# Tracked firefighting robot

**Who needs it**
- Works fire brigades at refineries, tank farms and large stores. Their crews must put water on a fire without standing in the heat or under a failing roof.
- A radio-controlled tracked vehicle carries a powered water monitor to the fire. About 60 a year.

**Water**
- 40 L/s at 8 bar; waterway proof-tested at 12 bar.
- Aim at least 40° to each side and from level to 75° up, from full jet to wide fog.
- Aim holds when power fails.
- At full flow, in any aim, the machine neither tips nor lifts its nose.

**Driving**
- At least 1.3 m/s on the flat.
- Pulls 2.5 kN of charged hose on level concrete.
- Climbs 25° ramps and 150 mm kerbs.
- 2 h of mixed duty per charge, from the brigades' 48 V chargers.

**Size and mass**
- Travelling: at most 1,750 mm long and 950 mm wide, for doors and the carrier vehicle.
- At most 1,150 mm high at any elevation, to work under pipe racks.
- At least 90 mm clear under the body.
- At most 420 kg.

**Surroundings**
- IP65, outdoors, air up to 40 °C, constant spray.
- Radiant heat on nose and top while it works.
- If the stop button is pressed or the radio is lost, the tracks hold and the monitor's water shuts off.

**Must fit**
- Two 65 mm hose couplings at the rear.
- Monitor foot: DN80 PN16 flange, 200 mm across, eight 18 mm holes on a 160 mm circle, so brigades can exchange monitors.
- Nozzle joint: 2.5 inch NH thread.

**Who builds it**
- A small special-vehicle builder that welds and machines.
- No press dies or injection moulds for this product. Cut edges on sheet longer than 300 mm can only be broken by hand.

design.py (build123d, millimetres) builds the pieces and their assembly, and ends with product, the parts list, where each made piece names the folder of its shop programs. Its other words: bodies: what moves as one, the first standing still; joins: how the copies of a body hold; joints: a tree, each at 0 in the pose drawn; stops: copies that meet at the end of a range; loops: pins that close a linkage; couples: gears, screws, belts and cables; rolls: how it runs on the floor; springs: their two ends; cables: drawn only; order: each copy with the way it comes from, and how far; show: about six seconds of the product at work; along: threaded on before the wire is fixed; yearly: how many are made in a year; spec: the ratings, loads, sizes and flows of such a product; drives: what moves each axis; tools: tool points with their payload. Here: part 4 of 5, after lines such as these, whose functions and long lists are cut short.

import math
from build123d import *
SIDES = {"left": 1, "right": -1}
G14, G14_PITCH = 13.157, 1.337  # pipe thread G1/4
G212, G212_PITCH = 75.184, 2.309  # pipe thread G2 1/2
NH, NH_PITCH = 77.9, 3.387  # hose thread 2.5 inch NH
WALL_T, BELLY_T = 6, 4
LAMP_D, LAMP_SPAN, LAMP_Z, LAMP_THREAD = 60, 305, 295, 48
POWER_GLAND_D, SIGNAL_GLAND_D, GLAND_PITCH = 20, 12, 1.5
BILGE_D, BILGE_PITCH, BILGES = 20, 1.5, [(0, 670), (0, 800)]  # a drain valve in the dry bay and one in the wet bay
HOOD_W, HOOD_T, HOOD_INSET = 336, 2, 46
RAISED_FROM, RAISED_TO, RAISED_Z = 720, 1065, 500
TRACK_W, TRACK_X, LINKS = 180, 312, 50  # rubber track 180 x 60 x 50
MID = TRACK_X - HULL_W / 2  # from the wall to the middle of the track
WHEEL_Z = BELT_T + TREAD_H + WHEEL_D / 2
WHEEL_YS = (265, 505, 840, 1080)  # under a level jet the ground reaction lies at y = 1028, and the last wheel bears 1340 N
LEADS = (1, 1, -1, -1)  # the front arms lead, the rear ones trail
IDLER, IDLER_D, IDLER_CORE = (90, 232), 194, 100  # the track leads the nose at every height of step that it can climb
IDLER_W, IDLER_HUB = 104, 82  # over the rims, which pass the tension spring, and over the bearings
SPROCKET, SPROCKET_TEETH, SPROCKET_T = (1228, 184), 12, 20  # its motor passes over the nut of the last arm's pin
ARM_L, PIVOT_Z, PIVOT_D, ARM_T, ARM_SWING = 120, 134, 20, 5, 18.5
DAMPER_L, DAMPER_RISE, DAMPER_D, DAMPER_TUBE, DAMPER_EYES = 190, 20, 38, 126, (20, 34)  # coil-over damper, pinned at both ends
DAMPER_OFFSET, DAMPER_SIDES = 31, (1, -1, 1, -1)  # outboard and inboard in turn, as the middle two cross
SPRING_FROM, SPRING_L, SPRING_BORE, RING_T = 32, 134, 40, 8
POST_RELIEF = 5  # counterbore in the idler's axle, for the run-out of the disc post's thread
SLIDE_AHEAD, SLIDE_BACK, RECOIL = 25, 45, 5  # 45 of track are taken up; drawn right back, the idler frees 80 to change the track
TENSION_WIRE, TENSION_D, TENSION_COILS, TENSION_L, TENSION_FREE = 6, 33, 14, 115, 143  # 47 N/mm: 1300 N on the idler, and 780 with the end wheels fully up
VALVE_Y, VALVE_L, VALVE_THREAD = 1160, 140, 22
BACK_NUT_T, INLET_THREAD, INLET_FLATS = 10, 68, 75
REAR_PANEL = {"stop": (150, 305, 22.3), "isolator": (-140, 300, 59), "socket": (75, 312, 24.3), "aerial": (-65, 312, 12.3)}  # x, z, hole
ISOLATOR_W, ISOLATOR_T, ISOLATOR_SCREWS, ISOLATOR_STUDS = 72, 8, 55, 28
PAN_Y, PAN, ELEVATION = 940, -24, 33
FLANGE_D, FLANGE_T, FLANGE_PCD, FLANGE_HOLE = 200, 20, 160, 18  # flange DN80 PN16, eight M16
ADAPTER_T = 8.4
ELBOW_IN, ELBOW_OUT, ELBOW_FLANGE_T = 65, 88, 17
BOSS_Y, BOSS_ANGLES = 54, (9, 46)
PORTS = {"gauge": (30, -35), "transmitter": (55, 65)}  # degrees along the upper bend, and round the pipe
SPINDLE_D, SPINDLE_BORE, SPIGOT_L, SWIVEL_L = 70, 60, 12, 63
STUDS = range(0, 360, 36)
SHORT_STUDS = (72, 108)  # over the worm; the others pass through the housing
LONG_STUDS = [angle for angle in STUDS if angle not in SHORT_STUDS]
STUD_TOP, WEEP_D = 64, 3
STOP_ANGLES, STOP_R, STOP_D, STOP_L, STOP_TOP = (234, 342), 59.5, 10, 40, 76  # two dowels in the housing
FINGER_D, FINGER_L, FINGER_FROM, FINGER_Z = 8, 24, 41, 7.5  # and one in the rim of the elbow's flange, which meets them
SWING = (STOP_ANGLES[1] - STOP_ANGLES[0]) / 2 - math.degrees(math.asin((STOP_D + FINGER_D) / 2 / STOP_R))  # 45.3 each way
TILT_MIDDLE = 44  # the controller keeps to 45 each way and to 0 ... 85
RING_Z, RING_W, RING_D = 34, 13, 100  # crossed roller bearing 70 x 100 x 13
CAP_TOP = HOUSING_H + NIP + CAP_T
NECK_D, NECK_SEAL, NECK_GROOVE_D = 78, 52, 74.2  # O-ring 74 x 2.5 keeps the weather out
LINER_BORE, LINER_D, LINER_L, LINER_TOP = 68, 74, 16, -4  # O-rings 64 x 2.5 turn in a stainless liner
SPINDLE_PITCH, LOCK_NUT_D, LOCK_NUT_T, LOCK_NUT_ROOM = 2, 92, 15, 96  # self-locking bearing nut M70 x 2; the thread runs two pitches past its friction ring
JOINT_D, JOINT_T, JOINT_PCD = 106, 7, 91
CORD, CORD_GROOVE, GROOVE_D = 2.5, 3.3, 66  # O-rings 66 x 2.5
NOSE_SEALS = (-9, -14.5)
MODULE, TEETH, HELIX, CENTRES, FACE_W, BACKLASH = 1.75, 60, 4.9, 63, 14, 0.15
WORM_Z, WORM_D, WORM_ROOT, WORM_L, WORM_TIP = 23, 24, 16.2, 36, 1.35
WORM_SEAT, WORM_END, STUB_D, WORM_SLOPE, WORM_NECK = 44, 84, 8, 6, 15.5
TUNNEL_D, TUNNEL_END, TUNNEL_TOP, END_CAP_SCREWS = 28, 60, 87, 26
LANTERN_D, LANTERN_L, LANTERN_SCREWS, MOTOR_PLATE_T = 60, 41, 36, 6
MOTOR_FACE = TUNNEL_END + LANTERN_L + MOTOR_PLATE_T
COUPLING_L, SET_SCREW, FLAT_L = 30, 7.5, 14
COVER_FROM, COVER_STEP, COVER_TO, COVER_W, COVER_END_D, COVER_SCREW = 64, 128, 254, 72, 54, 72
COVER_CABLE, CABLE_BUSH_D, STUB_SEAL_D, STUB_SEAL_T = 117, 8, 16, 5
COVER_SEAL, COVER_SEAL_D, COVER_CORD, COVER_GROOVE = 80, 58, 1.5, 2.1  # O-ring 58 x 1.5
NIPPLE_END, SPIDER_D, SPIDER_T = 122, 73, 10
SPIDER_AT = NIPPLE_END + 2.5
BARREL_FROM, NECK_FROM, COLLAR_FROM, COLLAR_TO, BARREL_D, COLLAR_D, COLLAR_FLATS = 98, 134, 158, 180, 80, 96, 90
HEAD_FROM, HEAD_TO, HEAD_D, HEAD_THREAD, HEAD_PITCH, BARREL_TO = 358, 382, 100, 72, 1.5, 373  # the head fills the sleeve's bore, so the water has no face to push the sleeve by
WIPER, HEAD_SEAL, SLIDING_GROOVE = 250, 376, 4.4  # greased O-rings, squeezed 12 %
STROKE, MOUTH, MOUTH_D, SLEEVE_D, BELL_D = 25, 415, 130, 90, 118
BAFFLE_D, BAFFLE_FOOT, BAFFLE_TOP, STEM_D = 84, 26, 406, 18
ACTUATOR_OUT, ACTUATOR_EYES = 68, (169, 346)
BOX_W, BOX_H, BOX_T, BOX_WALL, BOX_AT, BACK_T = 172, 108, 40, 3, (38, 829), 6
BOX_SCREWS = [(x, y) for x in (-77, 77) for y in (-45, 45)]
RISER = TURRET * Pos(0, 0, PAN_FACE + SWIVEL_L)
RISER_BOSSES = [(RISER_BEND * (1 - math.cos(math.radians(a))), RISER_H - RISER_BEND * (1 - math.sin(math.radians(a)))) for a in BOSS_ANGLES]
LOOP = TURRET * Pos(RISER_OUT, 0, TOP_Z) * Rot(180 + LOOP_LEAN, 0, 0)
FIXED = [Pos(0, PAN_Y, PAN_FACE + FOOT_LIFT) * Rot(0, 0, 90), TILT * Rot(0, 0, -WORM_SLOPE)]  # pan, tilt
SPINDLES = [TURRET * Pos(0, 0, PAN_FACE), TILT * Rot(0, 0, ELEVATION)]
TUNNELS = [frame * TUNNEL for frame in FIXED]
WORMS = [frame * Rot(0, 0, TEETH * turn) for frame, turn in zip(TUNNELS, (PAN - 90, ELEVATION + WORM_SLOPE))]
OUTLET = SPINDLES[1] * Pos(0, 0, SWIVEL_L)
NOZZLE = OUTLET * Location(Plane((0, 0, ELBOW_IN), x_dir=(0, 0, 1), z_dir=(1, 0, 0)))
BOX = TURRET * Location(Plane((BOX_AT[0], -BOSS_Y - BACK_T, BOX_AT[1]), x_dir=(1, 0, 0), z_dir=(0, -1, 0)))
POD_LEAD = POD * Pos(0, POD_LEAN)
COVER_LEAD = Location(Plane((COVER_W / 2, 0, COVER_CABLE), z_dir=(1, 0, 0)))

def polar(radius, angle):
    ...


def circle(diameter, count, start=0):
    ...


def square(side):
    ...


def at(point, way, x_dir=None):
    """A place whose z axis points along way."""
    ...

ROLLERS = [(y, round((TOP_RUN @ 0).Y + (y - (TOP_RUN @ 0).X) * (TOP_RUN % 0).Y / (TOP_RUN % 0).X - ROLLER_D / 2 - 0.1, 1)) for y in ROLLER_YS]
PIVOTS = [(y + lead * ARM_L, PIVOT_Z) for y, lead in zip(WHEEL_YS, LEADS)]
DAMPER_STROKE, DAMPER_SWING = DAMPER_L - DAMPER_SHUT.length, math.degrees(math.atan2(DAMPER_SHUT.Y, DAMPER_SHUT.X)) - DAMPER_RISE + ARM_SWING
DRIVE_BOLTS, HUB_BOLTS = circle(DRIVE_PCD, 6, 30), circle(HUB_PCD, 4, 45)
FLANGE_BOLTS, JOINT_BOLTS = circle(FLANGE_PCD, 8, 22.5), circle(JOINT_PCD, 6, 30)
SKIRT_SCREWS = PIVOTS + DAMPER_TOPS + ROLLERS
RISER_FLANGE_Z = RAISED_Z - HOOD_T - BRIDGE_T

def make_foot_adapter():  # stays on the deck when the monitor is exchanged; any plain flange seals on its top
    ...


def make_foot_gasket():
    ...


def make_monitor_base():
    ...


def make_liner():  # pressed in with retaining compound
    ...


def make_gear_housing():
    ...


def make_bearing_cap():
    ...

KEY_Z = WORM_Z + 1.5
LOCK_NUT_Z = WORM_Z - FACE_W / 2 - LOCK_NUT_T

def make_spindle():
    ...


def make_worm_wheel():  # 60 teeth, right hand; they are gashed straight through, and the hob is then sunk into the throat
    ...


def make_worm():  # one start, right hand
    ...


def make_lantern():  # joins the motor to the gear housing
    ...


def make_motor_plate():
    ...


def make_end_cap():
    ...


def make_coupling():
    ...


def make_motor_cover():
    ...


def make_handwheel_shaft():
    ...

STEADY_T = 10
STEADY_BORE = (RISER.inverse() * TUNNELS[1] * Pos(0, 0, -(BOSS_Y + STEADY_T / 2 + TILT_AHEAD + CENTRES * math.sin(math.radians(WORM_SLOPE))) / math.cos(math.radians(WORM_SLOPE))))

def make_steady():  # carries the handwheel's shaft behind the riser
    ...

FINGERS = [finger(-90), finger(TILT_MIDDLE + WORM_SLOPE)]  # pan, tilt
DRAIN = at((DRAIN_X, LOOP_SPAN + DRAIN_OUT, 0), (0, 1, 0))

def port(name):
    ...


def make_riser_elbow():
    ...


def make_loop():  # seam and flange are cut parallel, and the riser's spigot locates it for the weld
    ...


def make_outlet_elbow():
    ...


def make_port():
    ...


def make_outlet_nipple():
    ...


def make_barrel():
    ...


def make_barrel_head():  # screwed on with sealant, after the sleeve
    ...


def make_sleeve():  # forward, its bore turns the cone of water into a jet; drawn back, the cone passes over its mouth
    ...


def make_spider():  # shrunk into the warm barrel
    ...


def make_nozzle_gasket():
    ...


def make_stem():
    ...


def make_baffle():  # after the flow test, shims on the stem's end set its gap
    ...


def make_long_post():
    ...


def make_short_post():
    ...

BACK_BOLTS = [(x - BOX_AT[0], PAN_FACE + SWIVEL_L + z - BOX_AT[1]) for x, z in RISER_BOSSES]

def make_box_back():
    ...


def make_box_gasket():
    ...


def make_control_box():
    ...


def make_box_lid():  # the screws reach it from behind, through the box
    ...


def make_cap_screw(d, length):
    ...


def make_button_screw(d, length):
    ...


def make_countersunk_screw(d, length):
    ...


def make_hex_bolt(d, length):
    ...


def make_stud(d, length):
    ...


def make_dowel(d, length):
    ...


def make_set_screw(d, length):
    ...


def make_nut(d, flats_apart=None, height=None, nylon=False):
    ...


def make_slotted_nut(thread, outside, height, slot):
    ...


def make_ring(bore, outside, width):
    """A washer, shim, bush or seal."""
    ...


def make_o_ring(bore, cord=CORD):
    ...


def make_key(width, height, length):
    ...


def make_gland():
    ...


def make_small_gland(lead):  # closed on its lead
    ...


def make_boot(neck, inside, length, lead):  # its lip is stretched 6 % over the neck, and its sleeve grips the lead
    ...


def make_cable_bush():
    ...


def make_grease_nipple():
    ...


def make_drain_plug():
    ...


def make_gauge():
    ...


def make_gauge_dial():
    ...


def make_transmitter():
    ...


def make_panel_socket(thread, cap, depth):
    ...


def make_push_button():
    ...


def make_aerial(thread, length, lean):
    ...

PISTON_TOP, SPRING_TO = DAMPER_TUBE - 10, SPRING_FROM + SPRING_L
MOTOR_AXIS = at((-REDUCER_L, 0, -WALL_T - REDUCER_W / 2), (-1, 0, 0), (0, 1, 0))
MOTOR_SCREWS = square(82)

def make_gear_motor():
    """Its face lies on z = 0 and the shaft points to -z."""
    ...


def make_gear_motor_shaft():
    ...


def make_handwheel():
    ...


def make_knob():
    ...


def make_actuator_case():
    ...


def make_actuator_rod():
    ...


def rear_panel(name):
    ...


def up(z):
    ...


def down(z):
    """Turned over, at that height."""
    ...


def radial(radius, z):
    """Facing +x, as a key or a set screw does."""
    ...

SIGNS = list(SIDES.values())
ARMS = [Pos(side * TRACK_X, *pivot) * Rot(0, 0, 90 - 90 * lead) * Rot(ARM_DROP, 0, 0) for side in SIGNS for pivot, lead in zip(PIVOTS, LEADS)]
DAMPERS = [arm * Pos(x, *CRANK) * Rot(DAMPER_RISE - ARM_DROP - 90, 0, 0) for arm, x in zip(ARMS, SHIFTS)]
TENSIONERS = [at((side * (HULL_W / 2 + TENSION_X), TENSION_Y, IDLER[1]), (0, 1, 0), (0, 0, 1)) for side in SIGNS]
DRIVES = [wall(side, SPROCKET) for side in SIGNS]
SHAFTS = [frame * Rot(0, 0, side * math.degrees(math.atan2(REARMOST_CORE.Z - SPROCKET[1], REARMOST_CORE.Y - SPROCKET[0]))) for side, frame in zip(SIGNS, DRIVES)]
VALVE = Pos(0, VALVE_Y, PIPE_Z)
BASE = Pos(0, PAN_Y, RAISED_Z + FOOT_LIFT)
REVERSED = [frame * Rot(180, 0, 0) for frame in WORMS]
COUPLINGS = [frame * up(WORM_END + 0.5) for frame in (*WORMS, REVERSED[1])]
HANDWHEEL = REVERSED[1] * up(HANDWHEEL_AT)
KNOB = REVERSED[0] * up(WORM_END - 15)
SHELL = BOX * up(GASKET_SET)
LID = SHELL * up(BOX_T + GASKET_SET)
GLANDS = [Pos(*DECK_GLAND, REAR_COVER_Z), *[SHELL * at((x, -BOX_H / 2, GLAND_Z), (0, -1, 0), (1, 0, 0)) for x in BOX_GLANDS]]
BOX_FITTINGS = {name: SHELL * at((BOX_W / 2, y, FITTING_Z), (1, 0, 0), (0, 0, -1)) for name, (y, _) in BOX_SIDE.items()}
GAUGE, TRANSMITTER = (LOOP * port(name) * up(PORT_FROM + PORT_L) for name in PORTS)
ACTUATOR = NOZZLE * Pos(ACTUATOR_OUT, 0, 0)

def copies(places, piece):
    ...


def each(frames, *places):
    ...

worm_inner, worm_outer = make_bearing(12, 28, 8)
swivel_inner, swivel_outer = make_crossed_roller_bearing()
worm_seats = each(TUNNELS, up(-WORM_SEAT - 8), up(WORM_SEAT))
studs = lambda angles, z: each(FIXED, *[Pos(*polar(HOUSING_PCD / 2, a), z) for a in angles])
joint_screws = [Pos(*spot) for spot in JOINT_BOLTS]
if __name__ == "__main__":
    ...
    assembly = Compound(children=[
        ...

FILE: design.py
        *copies([rear_panel("isolator") * Pos(*spot) * down(-BELLY_T) for spot in square(ISOLATOR_SCREWS)], make_nut(5, nylon=True)),  # Isolator nut
        *copies([rear_panel("isolator") * Pos(x * ISOLATOR_STUDS / 2, 0) * down(-22) for x in (-1, 1)], make_boot(10, 20, 34, 9)),  # Stud boot
        rear_panel("stop") * down(-BELLY_T) * make_nut(22, 27, 6),  # Stop button nut-1
        rear_panel("stop") * down(-13) * make_boot(21, 24, 42, 6),  # Stop button boot-1
        rear_panel("socket") * make_panel_socket(24, 34, 28),  # Charging socket-1
        rear_panel("socket") * down(-BELLY_T) * make_nut(24, 30, 5),  # Charging socket nut-1
        rear_panel("socket") * down(-BELLY_T - 5) * make_boot(24, 26, 34, 8),  # Charging socket boot-1
        rear_panel("aerial") * make_aerial(12, 135, 85),  # Rear aerial-1
        rear_panel("aerial") * down(-BELLY_T) * make_nut(12, 16, 4),  # Rear aerial nut-1
        *copies(GLANDS, make_gland()),  # Gland
        *copies([place * down(-t) for place, t in zip(GLANDS, (HOOD_T, BOX_WALL, BOX_WALL))], make_nut(20, 24, 4)),  # Gland nut
        Pos(0, PAN_Y, RAISED_Z) * make_foot_adapter(),  # Foot adapter-1
        Pos(0, PAN_Y, RAISED_Z + ADAPTER_T) * make_foot_gasket(),  # Foot gasket-1
        BASE * make_monitor_base(),  # Monitor base-1
        *copies([BASE * Pos(*spot, FLANGE_T + 17) for spot in FLANGE_BOLTS], make_stud(16, 75)),  # Flange stud
        *copies([BASE * Pos(*spot, FLANGE_T) for spot in FLANGE_BOLTS], make_nut(16)),  # Flange nut
        *copies(each(FIXED, up(LINER_TOP)), make_liner()),  # Liner
        *copies(FIXED, make_gear_housing()),  # Gear housing
        *copies(FIXED, make_bearing_cap()),  # Bearing cap
        *copies(studs(LONG_STUDS, STUD_TOP), make_stud(6, 75)),  # Long stud
        *copies(studs(SHORT_STUDS, STUD_TOP), make_stud(6, 25)),  # Short stud
        *copies(studs(STUDS, CAP_TOP), make_nut(6, nylon=True)),  # Cap nut
        *copies(each(FIXED, *[Pos(*polar(STOP_R, a), STOP_TOP - STOP_L) for a in STOP_ANGLES]), make_dowel(STOP_D, STOP_L)),  # Stop dowel
        *copies([RISER * FINGERS[0], OUTLET * FINGERS[1]], make_dowel(FINGER_D, FINGER_L)),  # Stop finger
        *copies(each(FIXED, at((0, TUNNEL_TOP, WORM_Z), (0, 1, 0))), make_grease_nipple()),  # Grease nipple
        *copies(each(FIXED, up(RING_Z)), swivel_outer),  # Swivel bearing outer ring
        *copies(each(SPINDLES, up(RING_Z)), swivel_inner),  # Swivel bearing inner ring
        *copies(SPINDLES, make_spindle()),  # Spindle
        *copies(SPINDLES, make_worm_wheel()),  # Worm wheel
        *copies(each(SPINDLES, radial(SPINDLE_D / 2 - 3, KEY_Z)), make_key(6, 6, 14)),  # Wheel key
        *copies(each(SPINDLES, up(LOCK_NUT_Z)), make_slotted_nut(SPINDLE_D, LOCK_NUT_D, LOCK_NUT_T, 8)),  # Spindle nut
        *copies(each(SPINDLES, *map(up, NOSE_SEALS)), make_o_ring(64)),  # Nose O-ring
        *copies(each(SPINDLES, up(NECK_SEAL)), make_o_ring(74)),  # Neck O-ring
        *copies(each(SPINDLES, up(SWIVEL_L + SPIGOT_L / 2)) + [Pos(0, PAN_Y, RISER_FLANGE_Z - SPIGOT_L / 2), NOZZLE * up(ELBOW_OUT - SPIGOT_L / 2)], make_o_ring(GROOVE_D)),  # Waterway O-ring
        *copies(each([*each(SPINDLES, down(SWIVEL_L - JOINT_T)), NOZZLE * up(ELBOW_OUT + JOINT_T)], *joint_screws), make_countersunk_screw(5, 16)),  # Joint screw
        *copies(WORMS, make_worm()),  # Worm
        *copies(worm_seats, worm_inner),  # Worm bearing inner ring
        *copies(worm_seats, worm_outer),  # Worm bearing outer ring
        *copies(each(TUNNELS, down(0)), make_end_cap()),  # End cap

        *copies(each(TUNNELS, down(-TUNNEL_END)), make_ring(STUB_D - 0.2, STUB_SEAL_D + 0.2, STUB_SEAL_T)),  # Stub seal
        *copies(each(TUNNELS, *[Pos(*spot) * down(-TUNNEL_END - 5) for spot in square(END_CAP_SCREWS)]), make_cap_screw(4, 12)),  # End cap screw
        *copies(COUPLINGS, make_coupling()),  # Coupling
        *copies(each(COUPLINGS, radial(9, -SET_SCREW), radial(9, SET_SCREW)) + [KNOB * radial(9, 8), HANDWHEEL * radial(11, 10)], make_set_screw(4, 6)),  # Set screw
        *copies(TUNNELS, make_lantern()),  # Lantern
        *copies(TUNNELS, make_motor_plate()),  # Motor plate
        *copies(each(TUNNELS, *[Pos(*spot, MOTOR_FACE) for spot in square(LANTERN_SCREWS)]), make_cap_screw(4, 55)),  # Lantern screw
        *copies(each(TUNNELS, *[Pos(*spot) * down(MOTOR_FACE - MOTOR_PLATE_T - 1.8) for spot in circle(32, 4)]), make_countersunk_screw(4, 12)),  # Motor screw
        TUNNELS[0] * up(MOTOR_FACE) * make_gear_motor(),  # Pan motor-1
        WORMS[0] * up(MOTOR_FACE) * make_gear_motor_shaft(),  # Pan motor shaft-1
        TUNNELS[1] * up(MOTOR_FACE) * make_gear_motor(),  # Tilt motor-1
        WORMS[1] * up(MOTOR_FACE) * make_gear_motor_shaft(),  # Tilt motor shaft-1
        *copies(each(TUNNELS, up(COVER_SEAL)), make_o_ring(COVER_SEAL_D, COVER_CORD)),  # Cover O-ring
        *copies(TUNNELS, make_motor_cover()),  # Motor cover
        *copies(each(TUNNELS, COVER_LEAD), make_small_gland(4)),  # Cover gland
        *copies(each(TUNNELS, up(COVER_TO - 1.5)), make_button_screw(4, 6)),  # Cover plug
        POD_LEAD * make_cable_bush(),  # Cable bush-1
        *copies(each(TUNNELS, *[at((0, y * COVER_W / 2, COVER_SCREW), (0, y, 0)) for y in (-1, 1)]), make_button_screw(4, 12)),  # Cover screw
        KNOB * make_knob(),  # Pan knob-1
        REVERSED[1] * make_handwheel_shaft(),  # Handwheel shaft-1
        HANDWHEEL * make_handwheel(),  # Handwheel-1
        RISER * make_steady(),  # Steady-1
        RISER * STEADY_BORE * up(-6) * make_ring(12, 16.04, 12),  # Steady bush-1
        *copies([RISER * at((x, BOSS_Y + STEADY_T, z), (0, 1, 0)) for x, z in RISER_BOSSES], make_ring(6.4, 18, 1.6)),  # Steady washer
        *copies([RISER * at((x, BOSS_Y + STEADY_T + 1.6, z), (0, 1, 0)) for x, z in RISER_BOSSES], make_cap_screw(6, 20)),  # Steady screw
        RISER * make_riser_elbow(),  # Riser elbow-1
        LOOP * make_loop(),  # Loop-1
        *copies([LOOP * port(name) for name in PORTS], make_port()),  # Port
        GAUGE * make_gauge(),  # Gauge-1
        GAUGE * up(34) * make_gauge_dial(),  # Gauge dial-1
        TRANSMITTER * make_transmitter(),  # Pressure transmitter-1
        LOOP * DRAIN * make_drain_plug(),  # Drain plug-1
        OUTLET * make_outlet_elbow(),  # Outlet elbow-1
        NOZZLE * make_outlet_nipple(),  # Outlet nipple-1
        NOZZLE * up(NIPPLE_END) * make_nozzle_gasket(),  # Nozzle gasket-1
        NOZZLE * make_barrel(),  # Barrel-1
        NOZZLE * up(WIPER) * make_o_ring(76),  # Barrel O-ring-1
        NOZZLE * make_barrel_head(),  # Barrel head-1
        NOZZLE * up(HEAD_SEAL) * make_o_ring(95),  # Head O-ring-1
        NOZZLE * make_sleeve(),  # Sleeve-1
        NOZZLE * up(SPIDER_AT) * make_spider(),  # Spider-1
        NOZZLE * make_stem(),  # Stem-1
        NOZZLE * down(SPIDER_AT) * make_nut(12, nylon=True),  # Stem nut-1
        NOZZLE * make_baffle(),  # Baffle-1
        NOZZLE * up(BAFFLE_TOP) * make_ring(10.5, 20, 2),  # Baffle washer-1
        NOZZLE * up(BAFFLE_TOP + 2) * make_hex_bolt(10, 45),  # Baffle bolt-1
        ACTUATOR * make_actuator_case(),  # Actuator case-1
        ACTUATOR * make_actuator_rod(),  # Actuator rod-1
        NOZZLE * radial(COLLAR_D / 2 - 1, ACTUATOR_EYES[0]) * make_long_post(),  # Long post-1
        NOZZLE * radial(BELL_D / 2 - 1, ACTUATOR_EYES[1]) * make_short_post(),  # Short post-1
        ACTUATOR * radial(4, ACTUATOR_EYES[0]) * make_cap_screw(5, 35),  # Case screw-1
        ACTUATOR * radial(4, ACTUATOR_EYES[1]) * make_cap_screw(5, 35),  # Rod screw-1
        BOX * make_box_back(),  # Box back-1
        *copies([BOX * Pos(*spot) for spot in BACK_BOLTS], make_cap_screw(6, 16)),  # Box back screw
        *copies([BOX, SHELL * up(BOX_T)], make_box_gasket()),  # Box gasket
        SHELL * make_control_box(),  # Control box-1
        LID * make_box_lid(),  # Box lid-1
        *copies([BOX * Pos(*spot) * down(-BACK_T) for spot in BOX_SCREWS], make_cap_screw(4, 55)),  # Box screw
        BOX_FITTINGS["aerial"] * make_aerial(6.35, 75, 48),  # Box aerial-1
        BOX_FITTINGS["aerial"] * down(-BOX_WALL) * make_nut(6.35, 8, 2.5),  # Box aerial nut-1
        BOX_FITTINGS["button"] * make_push_button(),  # Box button-1
        BOX_FITTINGS["socket"] * make_panel_socket(16, 20, 18),  # Box socket-1
        *copies([BOX_FITTINGS[name] * down(-BOX_WALL) for name in ("button", "socket")], make_nut(16, 19, 3)),  # Box fitting nut
    ])


# ---- The product
def made(name, material, finish, **more):
    return {name: {"folder": name.lower().replace(" ", "_"), "material": material, "finish": finish, **more}}


def bought(name, finish=None, material=None, grams=None, *threads, **more):
    given = {"bought": name, "finish": finish, "material": material, "grams": grams, "threads": list(threads), **more}
    return {key: value for key, value in given.items() if value}


def thread(male, d, pitch, start, end, place=Pos()):
    return {"male": male, "d": d, "pitch": pitch, "from": spot(place, 0, 0, start), "to": spot(place, 0, 0, end)}


def spot(frame, *point):
    return [round(v, 3) for v in (frame * Pos(*point)).position]


def way(frame, *direction):
    return [round(v, 6) for v in (frame * Pos(*(direction or (0, 0, 1)))).position - frame.position]


def nth(k, *names):
    """The copies at the k-th station; a name may come with its number of copies a station."""
    return [f"{name}-{k * count + i + 1}" for name, count in ((n, 1) if isinstance(n, str) else n for n in names) for i in range(count)]


def one(*names):
    return nth(0, *names)


def panel_nut(name, d, pitch, height, grams, material="nickel brass"):
    return bought(name, "nickel", material, grams, thread(False, d, pitch, 0, height))


RED, STEEL, ALLOY, STAINLESS, RUBBER = "#d81e2c paint", "mild steel S235", "aluminium 6061-T6", "stainless steel 304", "rubber EPDM"
MONITOR_RED, BLACK, GREY = "#d62018 paint", "#1c1c1e paint", "#b4bcbc"
LAMP, REDUCER = "LED headlight 24 V 10 W, 60 mm, IP67", "right-angle bevel planetary reducer 25:1, 250 N m, hollow shaft 35"
TRACK_MOTOR = "brushless motor 48 V 1.5 kW 3000 rpm with Hall sensors and 24 V spring brake 8 N m, IP67"
BALL_VALVE, LINEAR = "ball valve DN65 G2 1/2 with fail-shut gear motor actuator, 24 V 15 W, 50 N m, IP67", "electric linear actuator 24 V, 400 N, 5 mm/s, stroke 25, with end switches"
PAN_MOTOR, TILT_MOTOR = "DC gear motor 24 V 55 W with multi-turn absolute encoder, 240 rpm, 1.5 N m, 42 across", "DC gear motor 24 V 45 W with multi-turn absolute encoder, 110 rpm, 2.7 N m, 42 across"
ROLLER_BEARING, DRIVE_BEARING = "sealed crossed roller bearing 70 x 100 x 13, split outer ring, 27.7 kN", "sealed ball bearing 6208, 40 x 80 x 18"
STOP_BUTTON, DIAL = "sealed mushroom emergency stop switch for a 22 mm hole, 2 NC, 24 V 10 A", "stainless back-entry pressure gauge 50, 0 to 16 bar, G1/4"
DAMPER = "oil damper for a coil spring, 190 between bushed eyes of 20, with rubber buffer and top-out stop"
MOTOR_THREADS = [thread(False, 4, 0.7, 0, 8, Pos(*p)) for p in circle(32, 4)]
PIPE_THREAD = thread(True, G14, G14_PITCH, 0, -11)

PIECES = {}
for names, material, finish in [
    ("Belly, Side wall, Wall doubler, Deck, Hatch coaming, Coaming side, Coaming end, Bulkhead, Bulkhead top, Floor bar, Nose plate, Tension block, Bridge, Packing, Hatch top, Hatch cheek, Raised deck, Rear cover", STEEL, RED),
    ("Side plate left, Side plate right, Idler disc, Slide lug", STEEL, RED),
    ("Swing arm, Arm tube, Idler slide, Idler axle", "structural steel S355", RED),
    ("Pivot spacer, Short spacer, Long spacer, Tension sleeve, Roller spacer, Idler sleeve, Bearing housing, Bearing spacer, End washer", STEEL, "zinc steel"),
    ("Roller shaft, Wheel axle, Disc post, Sprocket hub", "steel C45", "zinc steel"), ("Pivot pin, Arm pin", "alloy steel 42CrMo4", "zinc steel"),
    ("Drive shaft", "alloy steel 42CrMo4", "steel"), ("Sprocket", "steel C45", BLACK), ("Spring, Rear spring, Tension spring", "spring steel", BLACK), ("Pivot bush, Slide bush", "phosphor bronze", "bronze"),
    ("Road wheel, Idler, Return roller, Barrel, Barrel head, Sleeve, Motor cover", ALLOY, "#2c2e2e anodised"),
    ("Inlet gasket, Nozzle gasket, Box gasket, Foot gasket", RUBBER, "black rubber"), ("Hood gasket, Bulkhead gasket, Front seam gasket, Rear seam gasket", "foam", "black rubber"),
    ("Riser flange, Riser pipe, Weld nipple, Inlet pipe, Spindle, Liner, Worm, Coupling, Handwheel shaft, Outlet nipple, Spider, Stem, Long post, Short post", STAINLESS, "stainless steel"),
    ("Monitor base, Foot adapter, Gear housing, Bearing cap, End cap, Steady, Port", ALLOY, MONITOR_RED), ("Riser elbow, Loop, Outlet elbow", "aluminium A356", MONITOR_RED),
    ("Lantern, Motor plate, Baffle", ALLOY, "anodised aluminium"), ("Worm wheel", "aluminium 7075-T6", "dark grey anodised aluminium"),
    ("Tray", "aluminium 5052-H32", "aluminium"), ("Box back", "aluminium 5052-H32", MONITOR_RED),
    ("Meter pod", "PA12", "#f03c28 paint"), ("Control box, Box lid", ALLOY, GREY + " paint"), ("Main board, Monitor board", "FR4", "green plastic"),
]:
    for name in names.split(", "):
        PIECES |= made(name, material, finish)
for name, standard in {
    "Bridge screw": "ISO10642 M6x20", "Hood screw": "ISO7380 M8x10", "Pod screw": "TAPPING 3.9x16", "Box screw": "ISO4762 M4x55", "Axle screw": "ISO7380 M10x20",
    "Pivot nut": "ISO7040 M16", "Roller nut": "ISO7040 M12", "Slide washer": "ISO7089 M10", "Slide bolt": "ISO4017 M10x45", "Slide nut": "ISO7040 M10", "Tension bolt": "ISO4017 M16x200",
    "Tension nut": "ISO4032 M16", "Disc screw": "ISO7380 M10x16", "Side plate screw": "ISO7380 M8x16", "Drive screw": "ISO4762 M10x35", "Sprocket screw": "ISO4762 M10x35", "End screw": "ISO4762 M12x25",
    "Track motor screw": "ISO4762 M8x20", "Battery screw": "ISO4762 M8x12", "Driver screw": "ISO4762 M4x8", "Tray screw": "ISO4762 M4x12", "Unit screw": "ISO4762 M4x8", "Board screw": "ISO4762 M3x6",
    "Joint screw": "ISO10642 M5x16", "End cap screw": "ISO4762 M4x12", "Set screw": "ISO4026 M4x6", "Lantern screw": "ISO4762 M4x55",
    "Motor screw": "ISO10642 M4x12", "Cover screw": "ISO7380 M4x12", "Steady screw": "ISO4762 M6x20", "Stem nut": "ISO7040 M12", "Baffle washer": "ISO7089 M10", "Baffle bolt": "ISO4017 M10x45",
    "Case screw": "ISO4762 M5x35", "Rod screw": "ISO4762 M5x35", "Box back screw": "ISO4762 M6x16", "Cover plug": "ISO7380 M4x6",
    "Flange stud": "ROD M16x75", "Flange nut": "ISO4032 M16", "Long stud": "ROD M6x75", "Short stud": "ROD M6x25", "Cap nut": "ISO7040 M6", "Stop dowel": "ISO2338 10x40", "Stop finger": "ISO2338 8x24",
    "Isolator screw": "ISO4762 M5x20", "Isolator nut": "ISO7040 M5",
}.items():
    PIECES[name] = bought(standard, "stainless steel", STAINLESS)
for name, standard in {"Wheel": "BEARING 6204", "Idler": "BEARING 6205", "Roller": "BEARING 6003", "Worm": "BEARING 6001"}.items():
    PIECES |= {f"{name} bearing {part} ring": bought(standard) for part in ("inner", "outer")}
PIECES |= {
    **{f"{name} O-ring": bought(f"ORING {size}", "black rubber", "rubber NBR") for name, size in (("Waterway", "66x2.5"), ("Nose", "64x2.5"), ("Neck", "74x2.5"), ("Barrel", "76x2.5"), ("Head", "95x2.5"), ("Cover", "58x1.5"))},  # they meet grease
    "Deck nut": bought("ISO4032 M4", "steel", STEEL), "Steady washer": bought("large washer ISO7093 M6, 18 x 1.6", "stainless steel", STAINLESS, 2.8),
    "Track": bought("flame-retardant rubber track belt 180 x 60 x 50 with steel cores and inner drive cogs", "#3a3c3a rubber", "rubber", 20400),
    "Wheel shim": bought("shim ring 20 x 28 x 2, steel, DIN 988", "steel", "steel", 4.7),
    "Drive bearing inner ring": bought(DRIVE_BEARING, "steel", "bearing steel", 130), "Drive bearing outer ring": bought(DRIVE_BEARING, "steel", "bearing steel", 240),
    "Swivel bearing inner ring": bought(ROLLER_BEARING, "ground steel", "bearing steel", 150), "Swivel bearing outer ring": bought(ROLLER_BEARING, "ground steel", "bearing steel", 200),
    "Drive circlip": bought("bore circlip DIN 472 80 x 2.5, groove 83.5 x 2.65", "blackened steel", "spring steel", 24, flexible=True),
    "Arm pin circlip": bought("shaft circlip DIN 471 20 x 1.2, groove 19 x 1.3", "blackened spring steel", "spring steel", 1.3),
    "Damper body": bought(DAMPER, "zinc steel", "steel", 430, thread(True, DAMPER_D, 1.5, 17, 60)), "Damper rod": bought(DAMPER, "chrome", "steel", 340),
    "Preload ring": bought("spring preload ring M38 x 1.5, 60 across", "black anodised aluminium", "aluminium", 35, thread(False, DAMPER_D, 1.5, 0, RING_T)),
    "Spindle nut": bought("self-locking slotted bearing nut M70 x 2, 92 x 15, all metal, with a friction ring in the thread", "zinc steel", "steel", 300, thread(False, SPINDLE_D, SPINDLE_PITCH, 0, LOCK_NUT_T)),
    "Hood washer": bought("self-adhesive sealing washer 8.4 x 14 x 1.2, EPDM", "black rubber", RUBBER, 0.15),
    "Stub seal": bought("radial shaft seal 8 x 16 x 5, NBR", "black rubber", "rubber", 2),
    "Back nut": bought("stainless back nut G2 1/2", "stainless steel", STAINLESS, 200, thread(False, G212, G212_PITCH, 0, BACK_NUT_T)),
    "Pivot seal": bought("radial shaft seal 20 x 26 x 4, NBR", "black rubber", "rubber", 2),  # its lip points outward, so that old grease can leave
    "Thrust washer": bought("oil-filled sintered bronze thrust washer 20 x 34 x 2", "bronze", "sintered bronze", 8),
    "Drain valve": bought("automatic drain G1/4 with a 10 mm hose tail, shuts above 0.5 bar, PN16", "brass", "brass", 50, thread(True, G14, G14_PITCH, 1, -6)),
    "Drain hose": bought("water hose 10 x 16, EPDM", "black rubber", RUBBER, 8), "Hose clip": bought("stainless worm-drive hose clip 12 to 20, 9 wide, DIN 3017", "stainless steel", STAINLESS, 11),
    "Floor grommet": bought("push-in grommet for a 22 mm hole, grips a 16 mm tube, EPDM", "black rubber", RUBBER, 3),
    "Bilge valve": bought("one-way enclosure drain M20 x 1.5, IP66", "nickel", "brass", 30, thread(True, BILGE_D, BILGE_PITCH, 0, -BELLY_T)),
    "Cover gland": bought("brass cable gland M12 x 1.5 for 3 to 6.5 mm, IP68", "nickel", "brass", 14, thread(True, 12, 1.5, 0, -8)),
    "Power gland": bought("cable gland M20 x 1.5 for 7 to 13 mm, IP68", "black plastic", "PA6", 10, thread(True, POWER_GLAND_D, GLAND_PITCH, 0, -10)),
    "Signal gland": bought("brass cable gland M12 x 1.5 for 3 to 6.5 mm, IP68", "nickel", "brass", 14, thread(True, SIGNAL_GLAND_D, GLAND_PITCH, 0, -8)),
    **{f"{name} boot": bought(f"sealing boot for {what}, EPDM", "black rubber", RUBBER, 8)
       for name, what in (("Stud", "an M10 stud with its lug"), ("Stop button", "the back of a 22 mm button"), ("Charging socket", "the back of an M24 panel fitting"))},
    **{f"{name} fuse": bought("fuse holder with 20 A 58 V bolt-down fuse", "black plastic", "PA6", 40) for name in ("Converter", "Charging")},
    "Shaft seal": bought("double-lip radial shaft seal 40 x 62 x 7, NBR", "black rubber", "rubber", 27),
    "Drive key": bought("parallel key DIN6885 A 10 x 8 x 50, steel C45", "steel", "steel C45", 30), "Wheel key": bought("parallel key DIN6885 A 6 x 6 x 14, steel C45", "steel", "steel C45", 3.6),
    "Steady bush": bought("sintered bronze bush 12 x 16 x 12", "bronze", "sintered bronze", 7),
    "Reducer case": bought(REDUCER, "grey paint", "aluminium", 6500, *[thread(False, 10, 1.5, 0, -21, Pos(*p, -WALL_T)) for p in DRIVE_BOLTS], *[thread(False, 8, 1.25, 0, -14, MOTOR_AXIS * Pos(*p)) for p in MOTOR_SCREWS]),
    "Reducer output": bought(REDUCER, "steel", "steel", 1600), "Reducer input": bought(REDUCER, "steel", "steel", 400),
    "Track motor stator": bought(TRACK_MOTOR, BLACK, "steel", 5200), "Track motor rotor": bought(TRACK_MOTOR, "steel", "steel", 2200), "Track motor brake": bought(TRACK_MOTOR, "zinc steel", "steel", 1600),
    "Pan motor": bought(PAN_MOTOR, "steel", "steel", 700, *MOTOR_THREADS), "Pan motor shaft": bought(PAN_MOTOR, "steel", "steel", 12),
    "Tilt motor": bought(TILT_MOTOR, "steel", "steel", 700, *MOTOR_THREADS), "Tilt motor shaft": bought(TILT_MOTOR, "steel", "steel", 12),
    "Actuator case": bought(LINEAR, "aluminium", "aluminium", 220), "Actuator rod": bought(LINEAR, "stainless steel", STAINLESS, 60),
    "Handwheel": bought("spoked handwheel DIN 950, 160, bore 12, with handle", BLACK, "aluminium", 420, thread(False, 4, 0.7, 0, -8, radial(14, 10))),
    "Pan knob": bought("star knob 40, bore 8, for a set screw", "black plastic", "aluminium", 30, thread(False, 4, 0.7, 0, -5, radial(9, 8))),
    "Grease nipple": bought("cone-head grease nipple M6 x 1", "zinc steel", "zinc steel", 3, thread(True, 6, 1, 0, -5.5)),
    "Drain plug": bought("screw plug DIN908 G1/4, stainless, with its seal", MONITOR_RED, STAINLESS, 16, thread(True, G14, G14_PITCH, 0, -12)),
    "Gauge": bought(DIAL, "chrome", STAINLESS, 90, PIPE_THREAD), "Gauge dial": bought(DIAL, "white paint", "aluminium", 4),
    "Pressure transmitter": bought("pressure transmitter 0 to 16 bar, 24 V, G1/4", "chrome", STAINLESS, 70, PIPE_THREAD),
    "Sprinkler": bought("deflector spray nozzle G1/4, with a cone for a screwed hose end", "brass", "brass", 30, PIPE_THREAD), "Sprinkler nut": panel_nut("back nut G1/4", G14, G14_PITCH, 6, 8),
    "Hose tee": bought("tee fitting G1/4 for two screwed hose ends", "nickel", "brass", 45, thread(True, G14, G14_PITCH, 0, -7)),
    "Pipe elbow": bought("butt-weld elbow 90 degrees 76.1 x 3, R 95, EN 10253", "stainless steel", STAINLESS, 810),
    "Valve body": bought(BALL_VALVE, "stainless steel", STAINLESS, 3600, *[thread(False, G212, G212_PITCH, 0, -VALVE_THREAD - 3, at((0, y * VALVE_L / 2, 0), (0, y, 0))) for y in (-1, 1)]),
    "Valve ball": bought(BALL_VALVE, "chrome", STAINLESS, 1200), "Valve drive": bought(BALL_VALVE, "blue paint", "aluminium", 1400),
    "Breeching": bought("collecting breeching, two 65 mm hose couplings with check flaps to G2 1/2", "aluminium", "aluminium", 2400, thread(False, G212, G212_PITCH, 0, 31)),
    "Headlight body": bought(LAMP, "chrome", "aluminium", 130, thread(True, LAMP_THREAD, 1.5, 0, -26)), "Headlight lens": bought(LAMP, "#f4f0e6 plastic", "PC", 8),
    "Headlight nut": panel_nut("lock nut M48 x 1.5", LAMP_THREAD, 1.5, 6, 35),
    "Battery": bought("LiFePO4 battery pack 48 V 60 Ah, 150 A, with protection, thermistor, plug-in terminals, two handles and mounting feet", "dark blue paint", "steel", 33000),
    "Motor driver": bought("brushless motor driver 48 V, 40 A, 80 A peak, CAN", "black anodised aluminium", "aluminium", 950),
    "Converter": bought("DC converter 48 V to 24 V, 15 A, fused", "aluminium", "aluminium", 300), "Contactor": bought("contactor 200 A DC with precharge, coil 24 V", "black plastic", "PA6", 430),
    "Fuse holder": bought("fuse holder with 150 A bolt-down fuse", "black plastic", "PA6", 80), "Bus bar": bought("bus bar 200 A, two studs", "black plastic", "PA6", 90),
    "Receiver": bought("radio receiver 433 MHz, 24 V, CAN, with fail-safe", "grey plastic", "ABS", 60), "Charge meter": bought("battery charge meter 48 V, LCD, with a plug-in lead", "#e4e6ea plastic", "ABS", 22),
    "Standoff": bought("brass board spacer M3 x 8 with a 6 mm stud", "brass", "brass", 1.8, thread(True, 3, 0.5, -0.75, -6), thread(False, 3, 0.5, 8, 2)),
    "Stop button": bought(STOP_BUTTON, "yellow plastic", "PA6", 42, thread(True, 22, 1.5, 0, -13)), "Stop button head": bought(STOP_BUTTON, "red plastic", "PA6", 14),
    "Isolator": bought("sealed battery isolator switch 48 V 300 A for a 59 mm hole, M10 studs", "red plastic", "PA6", 290), "Stop button nut": panel_nut("panel nut M22 x 1.5", 22, 1.5, 6, 10),
    "Charging socket": bought("charging socket 60 V 20 A with screw cap, M24", "black plastic", "PA6", 45, thread(True, 24, 1.5, 0, -28)), "Charging socket nut": panel_nut("panel nut M24 x 1.5", 24, 1.5, 5, 11),
    "Rear aerial": bought("bulkhead whip aerial 433 MHz, M12", "black rubber", "PA6", 40, thread(True, 12, 1, 0, -12)), "Rear aerial nut": panel_nut("panel nut M12 x 1", 12, 1, 4, 4),
    "Box aerial": bought("hinged whip aerial with SMA bulkhead", "black plastic", "PA6", 12, thread(True, 6.35, 0.706, 0, -12)), "Box aerial nut": panel_nut("SMA nut 1/4-36", 6.35, 0.706, 2.5, 0.5),
    "Box button": bought("sealed push button 16 mm, 24 V 3 A", "red plastic", "PA6", 12, thread(True, 16, 1, 0, -24)),
    "Box socket": bought("capped pendant socket M16, 8 poles", "black plastic", "PA6", 14, thread(True, 16, 1, 0, -18)), "Box fitting nut": panel_nut("panel nut M16 x 1", 16, 1, 3, 2.4),
    "Cable bush": bought("push-in cable grommet for an 8 mm hole, bore 4, EPDM", "black rubber", RUBBER, 0.5),
    "Gland": bought("cable gland M20 x 1.5, IP68, with a sealing insert for its leads", "black plastic", "PA6", 10, thread(True, 20, 1.5, 0, -10)), "Gland nut": panel_nut("lock nut M20 x 1.5", 20, 1.5, 4, 6),
}
for name in ("Baffle washer", "Baffle bolt"):
    PIECES[name] |= {"finish": "bronze", "material": "silicon bronze"}
for name, threads in {
    "Idler axle": [thread(False, 12, 1.75, -POST_RELIEF, -22, up(MID + IDLER_HUB / 2 - 0.5))], "Disc post": [thread(True, 12, 1.75, -3, -19, up(MID + IDLER_HUB / 2))],
    "Outlet nipple": [thread(True, NH, NH_PITCH, ELBOW_OUT + JOINT_T + 6, NIPPLE_END)], "Barrel head": [thread(False, HEAD_THREAD, HEAD_PITCH, HEAD_FROM, BARREL_TO - 3.15)],
    "Barrel": [thread(False, NH, NH_PITCH, BARREL_FROM, SPIDER_AT - 6), thread(True, HEAD_THREAD, HEAD_PITCH, HEAD_FROM + 3, BARREL_TO - 0.2)],
}.items():
    PIECES[name]["threads"] = threads

# Screws without a lock nut go in with thread locker; pipe threads, the monitor's adapter, the pod and all that passes through the hull or the box are bedded in sealant
BODIES, JOINTS, STOPS, LOOPS, COUPLES, SPRINGS, MOTORS = {"hull": []}, [], [], [], [], [], []
JOINS = [["Belly-1", "Bulkhead-1", "weld"], ["Belly-1", "Deck-1", "weld"], ["Charge meter-1", "Meter pod-1", "glue"], ["Steady bush-1", "Steady-1", "press"], ["Spider-1", "Barrel-1", "press"],  # MIG welds on steel, TIG on pipes
         ["Riser flange-1", "Riser pipe-1", "weld"], ["Riser pipe-1", "Pipe elbow-1", "weld"], ["Pipe elbow-1", "Weld nipple-1", "weld"], ["Riser elbow-1", "Loop-1", "weld"], ["Cable bush-1", "Hatch top-1", "press"],
         ["Liner-1", "Monitor base-1", "press"], ["Liner-2", "Loop-1", "press"], ["Stop finger-1", "Riser elbow-1", "press"], ["Stop finger-2", "Outlet elbow-1", "press"]]


def joint(name, on, body, members, frame, **more):
    BODIES[body] = members
    JOINTS.append({"name": name, "type": "hinge", "on": on, "moves": body, "at": spot(frame, 0, 0, 0), "axis": way(frame), **more})


def runs_on_track(k, name, wheel):
    COUPLES.append({"follows": name, "drive": f"{list(SIDES)[k]} track", "between": [wheel, f"Sprocket-{k + 1}"], "belt": f"Track-{k + 1}"})


def joined(how, host, names):
    JOINS.extend([name, host, how] for name in names)


def spring_of(n):
    return f"Rear spring-{n // 4 + 1}" if n % 4 == 3 else f"Spring-{n - n // 4 + 1}"


joined("weld", "Deck-1", one(("Deck nut", 4)))
joined("weld", "Bulkhead-1", one("Deck", "Bulkhead top"))
joined("weld", "Bulkhead top-1", one("Deck", ("Hatch coaming", 2), ("Coaming side", 2)))
joined("glue", "Bulkhead top-1", one("Bulkhead gasket"))
joined("press", "Belly-1", one(("Floor grommet", 2)))
joined("press", "Isolator-1", one(("Stud boot", 2)))
joined("press", "Stop button-1", one("Stop button boot"))
joined("press", "Charging socket-1", one("Charging socket boot"))
joined("glue", "Raised deck-1", one("Front seam gasket", "Rear seam gasket"))
for k, (hand, side) in enumerate(SIDES.items()):
    forward = lambda y, z: at((side * TRACK_X, y, z), (1, 0, 0))  # a positive turn rolls toward the nose
    joined("weld", f"Side wall-{k + 1}", ["Belly-1", "Deck-1", "Bulkhead-1", *nth(k, "Nose plate", "Wall doubler")])
    joined("weld", "Deck-1", nth(k, "Hatch coaming", "Coaming side", "Coaming end"))
    joined("glue", f"Hatch coaming-{k + 1}", nth(k, ("Hood washer", 5))[:3])
    joined("glue", f"Coaming side-{k + 1}", nth(k, ("Hood washer", 5))[3:])
    JOINS += [[*nth(k, "Drain hose", "Drain valve"), "press"], [*nth(k, "Hose clip", "Drain hose"), "clamp"]]
    joined("weld", f"Idler slide-{k + 1}", nth(k, "Idler axle", "Slide lug"))
    JOINS += [[f"Floor bar-{k + 1}", "Belly-1", "weld"], [*nth(k, "Tension block", "Nose plate"), "weld"], [f"Hatch cheek-{k + 1}", "Hatch top-1", "weld"],
              [f"Port-{k + 1}", "Loop-1", "weld"], [*nth(k, "Shaft seal", "Bearing housing"), "press"], [*nth(k, "Stub seal", "End cap"), "press"]]
    joined("press", f"Gear housing-{k + 1}", nth(k, ("Stop dowel", 2)))
    joined("press", f"Drive shaft-{k + 1}", nth(k, ("Drive bearing inner ring", 2)))
    joined("press", f"Idler-{k + 1}", nth(k, ("Idler bearing outer ring", 2)))
    joint(f"{hand} track", "hull", f"{hand} sprocket", nth(k, "Drive shaft", ("Drive bearing inner ring", 2), ("Drive key", 2), "Sprocket hub", "Sprocket", ("Sprocket screw", 4), "End washer", "End screw", "Reducer output"), forward(*SPROCKET))
    joint(f"{hand} rotor", "hull", f"{hand} rotor", nth(k, "Track motor rotor", "Reducer input"), DRIVES[k] * MOTOR_AXIS)
    joint(f"{hand} slide", "hull", f"{hand} slide", nth(k, "Idler slide", "Slide lug", "Idler axle", ("Idler bearing inner ring", 2), "Idler sleeve", "Disc post", "Idler disc", "Disc screw"),
          at((side * TRACK_X, *IDLER), (0, -1, 0)), type="slide", range=[-RECOIL, 0])  # the track is its front stop; as the end wheels rise, it follows the track by up to 12
    joint(f"{hand} idler", f"{hand} slide", f"{hand} idler", nth(k, "Idler", ("Idler bearing outer ring", 2)), forward(*IDLER))
    STOPS += [{"joint": f"{hand} slide", "at": -RECOIL, "between": nth(k, "Slide lug", "Tension sleeve")}, {"joint": f"{hand} slide", "at": 0, "between": nth(k, "Idler", "Track")}]
    SPRINGS.append({"copy": f"Tension spring-{k + 1}", "from": [f"{hand} slide", spot(TENSIONERS[k], 0, 0, 0)], "to": ["hull", spot(TENSIONERS[k], 0, 0, TENSION_L)]})
    COUPLES.append({"follows": f"{hand} rotor", "drive": f"{hand} track", "ratio": 25, "between": nth(k, "Reducer input", "Reducer output"), "unit": True})
    runs_on_track(k, f"{hand} idler", f"Idler-{k + 1}")
    MOTORS.append({"joint": f"{hand} track", "by": nth(k, "Track motor stator", "Track motor rotor"), "rated": 110, "peak": 220, "speed": 720, "brake": True})  # 4.8 N m x 25 x 0.92; 1.44 m/s
    for i, roller in enumerate(ROLLERS):
        joint(f"{hand} roller {i + 1}", "hull", f"{hand} roller {i + 1}", nth(2 * k + i, "Return roller", ("Roller bearing outer ring", 2)), forward(*roller))
        joined("press", f"Return roller-{2 * k + i + 1}", nth(2 * k + i, ("Roller bearing outer ring", 2)))
        runs_on_track(k, f"{hand} roller {i + 1}", f"Return roller-{2 * k + i + 1}")
    for i, (y, z) in enumerate(PIVOTS):
        n, arm, damper, rod = 4 * k + i, f"{hand} arm {i + 1}", f"{hand} damper {i + 1}", f"{hand} rod {i + 1}"
        joint(arm, "hull", arm, nth(n, ("Swing arm", 2), "Arm tube", ("Pivot bush", 2), ("Pivot seal", 2), "Wheel axle", ("Wheel bearing inner ring", 2), ("Wheel shim", 2), ("Axle screw", 2), "Arm pin", "Arm pin circlip", "Short spacer", "Long spacer"),
              at((side * TRACK_X, y, z), (-LEADS[i], 0, 0)), range=[0, ARM_SWING])
        joint(damper, arm, damper, nth(n, "Damper body", "Preload ring"), DAMPERS[n] * Rot(0, 90, 0), range=[0, round(DAMPER_SWING, 2)])
        joint(rod, damper, rod, nth(n, "Damper rod"), DAMPERS[n] * down(DAMPER_TUBE), type="slide", range=[0, round(DAMPER_STROKE, 2)])
        LOOPS.append({"between": [rod, "hull"], "at": spot(DAMPERS[n], 0, 0, DAMPER_L), "axis": [1, 0, 0]})
        joint(f"{hand} wheel {i + 1}", arm, f"{hand} wheel {i + 1}", nth(n, "Road wheel", ("Wheel bearing outer ring", 2)), forward(WHEEL_YS[i], WHEEL_Z))
        runs_on_track(k, f"{hand} wheel {i + 1}", f"Road wheel-{n + 1}")
        joined("weld", f"Arm tube-{n + 1}", nth(n, ("Swing arm", 2)))
        joined("press", f"Arm tube-{n + 1}", nth(n, ("Pivot bush", 2), ("Pivot seal", 2)))
        joined("snap", f"Arm pin-{n + 1}", nth(n, "Arm pin circlip"))
        joined("press", f"Road wheel-{n + 1}", nth(n, ("Wheel bearing outer ring", 2)))
        STOPS += [{"joint": arm, "at": end, "between": nth(n, "Damper rod", "Damper body")} for end in (0, ARM_SWING)]
        SPRINGS.append({"copy": spring_of(n), "from": [damper, spot(DAMPERS[n], 0, 0, SPRING_FROM)], "to": [rod, spot(DAMPERS[n], 0, 0, SPRING_TO)]})

ROTOR = ("Spindle", "Swivel bearing inner ring", "Worm wheel", "Wheel key", "Spindle nut", "Waterway O-ring", ("Nose O-ring", 2), "Neck O-ring", ("Joint screw", 6), "Stop finger")
STATOR = ("Gear housing", "Bearing cap", ("Long stud", 8), ("Short stud", 2), ("Cap nut", 10), ("Stop dowel", 2), "Liner", "Grease nipple", "Swivel bearing outer ring", ("Worm bearing outer ring", 2),
          "End cap", "Stub seal", ("End cap screw", 4), "Lantern", "Motor plate", ("Lantern screw", 4), ("Motor screw", 4), "Motor cover", ("Cover screw", 2), "Cover gland", "Cover plug", "Cover O-ring")
RANGES = [[round(middle + k * SWING, 2) for k in (-1, 1)] for middle in (-PAN, TILT_MIDDLE - ELEVATION)]
WORM_SET = ("Worm", ("Worm bearing inner ring", 2), "Coupling", ("Set screw", 2))
joint("pan", "hull", "turret", one(*ROTOR, "Riser elbow", "Loop", ("Port", 2), "Gauge", "Gauge dial", "Pressure transmitter", "Drain plug", "Tilt motor", "Steady", "Steady bush", ("Steady washer", 2), ("Steady screw", 2), "Box back",
      ("Box back screw", 2), ("Box gasket", 2), "Control box", "Box lid", ("Box screw", 4), "Box aerial", "Box aerial nut", "Box button", "Box socket", ("Box fitting nut", 2), "Monitor board")
      + nth(1, *STATOR, ("Standoff", 4), ("Board screw", 4), "Gland", "Gland nut") + nth(2, "Gland", "Gland nut"), SPINDLES[0], range=RANGES[0])
joint("pan worm", "hull", "pan worm", one(*WORM_SET, "Pan motor shaft", "Pan knob") + ["Set screw-7"], TUNNELS[0])
joint("tilt", "turret", "nozzle", nth(1, *ROTOR) + nth(2, ("Joint screw", 6)) + ["Waterway O-ring-4"] + one("Outlet elbow", "Outlet nipple", "Nozzle gasket", "Barrel", "Barrel O-ring", "Barrel head", "Head O-ring", "Spider", "Stem", "Stem nut",
      "Baffle", "Baffle washer", "Baffle bolt", "Actuator case", "Long post", "Case screw"), SPINDLES[1], range=RANGES[1])
joint("tilt worm", "turret", "tilt worm", nth(1, *WORM_SET) + nth(2, "Coupling", ("Set screw", 2)) + one("Tilt motor shaft", "Handwheel shaft", "Handwheel") + ["Set screw-8"], TUNNELS[1])
joint("pattern", "nozzle", "sleeve", one("Sleeve", "Actuator rod", "Short post", "Rod screw"), NOZZLE * up(300), type="slide", range=[-STROKE, 0])
joint("valve", "hull", "valve ball", one("Valve ball"), VALVE, range=[0, 90])
STOPS += [{"joint": "pattern", "at": -STROKE, "between": one("Sleeve", "Barrel")}, {"joint": "pattern", "at": 0, "between": one("Actuator rod", "Actuator case")}]
for k, axis in enumerate(("pan", "tilt")):
    COUPLES.append({"follows": f"{axis} worm", "drive": axis, "ratio": TEETH, "between": nth(k, "Worm", "Worm wheel")})
    STOPS += [{"joint": axis, "at": end, "between": [f"Stop finger-{k + 1}", dowel]} for end, dowel in zip(RANGES[k], nth(k, ("Stop dowel", 2)))]
    joined("press", f"Worm-{k + 1}", nth(k, ("Worm bearing inner ring", 2)))
MOTORS += [{"joint": "pan", "by": one("Pan motor", "Pan motor shaft"), "rated": 36, "peak": 47, "speed": 24},  # 1.5 N m x 60 x 0.4 at 2.2 A; the bridge allows 2.9 A
           {"joint": "tilt", "by": one("Tilt motor", "Tilt motor shaft"), "rated": 65, "peak": 100, "speed": 11},  # 2.7 N m x 60 x 0.4 at 1.85 A
           {"joint": "pattern", "by": one("Actuator case", "Actuator rod"), "rated": 400, "peak": 500, "speed": 5},  # the two O-rings drag with about 150 N
           {"joint": "valve", "by": one("Valve drive", "Valve ball"), "rated": 50, "peak": 60, "speed": 9}]


# ---- Order of assembly
UP, DOWN, FRONT, REAR = [0, 0, 1], [0, 0, -1], [0, -1, 0], [0, 1, 0]


def put(names, source=None, travel=60, **more):
    return {"put": [names] if isinstance(names, str) else names, **({"from": source, "travel": travel} if source else {}), **more}


def group(name, steps, source=None, travel=60, **more):
    return [{"group": name, "steps": steps}, put("@" + name, source, travel, **more)]


def back(direction):
    return [-v for v in direction]


def bearing(name, k):
    return nth(k, f"{name} bearing inner ring", f"{name} bearing outer ring")


def through_deck(names, first, inward):
    """From inside the hull: off its seat, toward the middle, and up through the deck's opening."""
    return put(names, path=[*first, [inward, 0, 0], [0, 0, 320]])


def through_panel(names, nut, frame, depth):
    return [put(names, way(frame), depth), put(nut, back(way(frame)), depth)]


def hull_order():
    steps = [put("Belly-1"), put(one(("Floor bar", 2)), UP, 260)]
    for k, side in enumerate(SIGNS):
        out = [side, 0, 0]
        steps += [put(nth(k, "Side wall"), out), put(nth(k, "Nose plate", "Wall doubler"), out), put(nth(k, "Tension block"), out)]
    steps += [put("Bulkhead-1", UP, 260), *group("deck", [put("Deck-1"), put(one(("Deck nut", 4)), DOWN, 10)], UP), put("Bulkhead top-1", UP)]
    steps += [put(one(("Hatch coaming", 2), ("Coaming side", 2)), UP), put(one(("Coaming end", 2)), UP), put(one(("Bilge valve", 2), ("Floor grommet", 2)), UP, 300)]
    for k, side in enumerate(SIGNS):
        steps += [put(nth(k, "Headlight body", "Headlight lens"), FRONT, 40), through_deck(nth(k, "Headlight nut"), [[0, 120, 0]], -100 * side)]
    for name, parts, nut in [("stop", one("Stop button", "Stop button head"), "Stop button nut-1"), ("socket", "Charging socket-1", "Charging socket nut-1"), ("aerial", "Rear aerial-1", "Rear aerial nut-1")]:
        steps += [put(parts, REAR, 55), through_deck(nut, [[0, -120, 0]], -REAR_PANEL[name][0])]
    return steps + [put("Isolator-1", REAR, 55), put(one(("Isolator screw", 4)), REAR, 25), through_deck(one(("Isolator nut", 4)), [[0, -120, 0]], -REAR_PANEL["isolator"][0])]

def running_gear_order(k, hand, side):
    out, inward = [side, 0, 0], [-side, 0, 0]
    steps = [put(nth(k, ("Pivot pin", 8)), out), through_deck(nth(k, ("Pivot nut", 8)), [[-28 * side, 0, 0], [0, 0, 40]], -60 * side)]
    for n in [4 * k + i for i in sorted(range(4), key=lambda i: DAMPER_SIDES[i])]:  # the inboard dampers first
        foot = back(way(DAMPERS[n]))
        inner, outer = nth(n + 8, "Long spacer", "Short spacer")[::DAMPER_SIDES[n % 4]]
        wheel = [put(nth(n, "Road wheel")), put(bearing("Wheel", 2 * n), inward, 20), put(nth(n, "Wheel axle"), out, 130), put(bearing("Wheel", 2 * n + 1), out, 20),
                 put(nth(2 * n, "Wheel shim"), inward, 10), put(nth(2 * n + 1, "Wheel shim"), out, 10)]
        damper = [put(nth(n, "Damper body", "Damper rod")), put(spring_of(n), foot, 190), put(nth(n, "Preload ring"), foot, 55)]
        arm = [put(nth(n, "Arm tube")), *[put(branch, way(ARMS[n], x, 0, 0), 10) for branch, x in zip(nth(n, ("Swing arm", 2)), (-1, 1))],
               *[put(copy, end, 35) for name in ("Pivot bush", "Pivot seal") for copy, end in zip(nth(n, (name, 2)), (inward, out))],
               *group(f"wheel {n + 1}", wheel, [0, -LEADS[n % 4], 0], 100), put(nth(2 * n, "Axle screw"), inward, 25), put(nth(2 * n + 1, "Axle screw"), out, 25),
               *group(f"damper {n + 1}", damper, UP), put(nth(n, "Short spacer", "Long spacer"), way(DAMPERS[n], 0, -1, 0)), put(nth(n, "Arm pin"), out, 150), put(nth(n, "Arm pin circlip"), inward, 10)]
        steps += [put([inner, *nth(2 * n, "Thrust washer")], out, 200), *group(f"arm {n + 1}", arm, out, 200), put([outer, *nth(2 * n + 1, "Thrust washer")], out, 140)]
    steps += [put(nth(k, ("Pivot spacer", 8)), out), put(nth(k, ("Roller shaft", 2)), out, 30), through_deck(nth(k, ("Roller nut", 2)), [], -90 * side)]
    for n in (2 * k, 2 * k + 1):
        steps += group(f"roller {n + 1}", [put(nth(n, "Return roller")), put(bearing("Roller", 2 * n), inward, 15), put(bearing("Roller", 2 * n + 1), out, 15)], out, 180)
    return steps + [put(nth(k, ("Roller spacer", 2)), out)]


def idler_order(k, hand, side):
    out, inward = [side, 0, 0], [-side, 0, 0]
    steps = group(f"{hand} slide", [put(nth(k, "Idler slide")), put(nth(k, "Idler axle"), out, 20), put(nth(k, "Slide lug"), out, 20)], out)
    steps += [put(nth(k, ("Slide bush", 4)), out, 20), put(nth(k, ("Slide washer", 4)), out, 10), put(nth(k, ("Slide bolt", 4)), out), through_deck(nth(k, ("Slide nut", 4)), [], -100 * side)]
    steps += group(f"{hand} spring", [put(nth(k, "Tension sleeve")), put(nth(k, "Tension spring"), FRONT, 120)], out)
    steps += [*[put(nut, out) for nut in nth(k, ("Tension nut", 2))], put(nth(k, "Tension bolt"), REAR, 205)]
    steps += group(f"{hand} idler", [put(nth(k, "Idler")), put(bearing("Idler", 2 * k), inward, 40), put(nth(k, "Idler sleeve"), out, 100), put(bearing("Idler", 2 * k + 1), out, 40)], out, 130)
    return steps + [put(nth(k, "Disc post"), out, 50)]


def drive_order(k, hand, side):
    out, inward, keyed = [side, 0, 0], [-side, 0, 0], way(SHAFTS[k], 1, 0, 0)
    unit = [put(nth(k, "Reducer case", "Reducer output", "Reducer input")), put(nth(k, "Track motor stator", "Track motor rotor", "Track motor brake"), FRONT, 50), put(nth(k, ("Track motor screw", 4)), FRONT, 30)]
    shaft = [put(nth(k, "Drive shaft")), put(bearing("Drive", 2 * k), inward, 140), put(nth(k, "Bearing spacer"), out, 110), put(bearing("Drive", 2 * k + 1), out, 100), put(nth(k, "Bearing housing"), out, 140),
             put(nth(k, "Drive circlip"), inward, 120), put(nth(k, "Shaft seal"), out, 80), put(nth(k, ("Drive key", 2)), keyed, 10)]
    steps = group(f"{hand} gear motor", unit, path=[[-70 * side, 0, 0], [0, -50, 0], [0, 0, 300]]) + group(f"{hand} shaft", shaft, out, 130) + [put(nth(k, ("Drive screw", 6)), out, 40)]
    steps += [put(nth(k, "Sprocket hub"), out), put(nth(k, "Sprocket"), out), put(nth(k, ("Sprocket screw", 4)), out, 40), put(nth(k, "End washer"), out, 10), put(nth(k, "End screw"), out, 30)]
    steps += [put(nth(k, "Track"), in_place="wound"), put(nth(k, "Idler disc"), out, 10), put(nth(k, "Disc screw"), out, 20)]  # with the tension nuts run back, the endless track goes on over the sprocket first and the idler last
    return steps + [put(f"Side plate {hand}-1", out), put(nth(k, ("Side plate screw", len(SKIRT_SCREWS))), out, 20)]
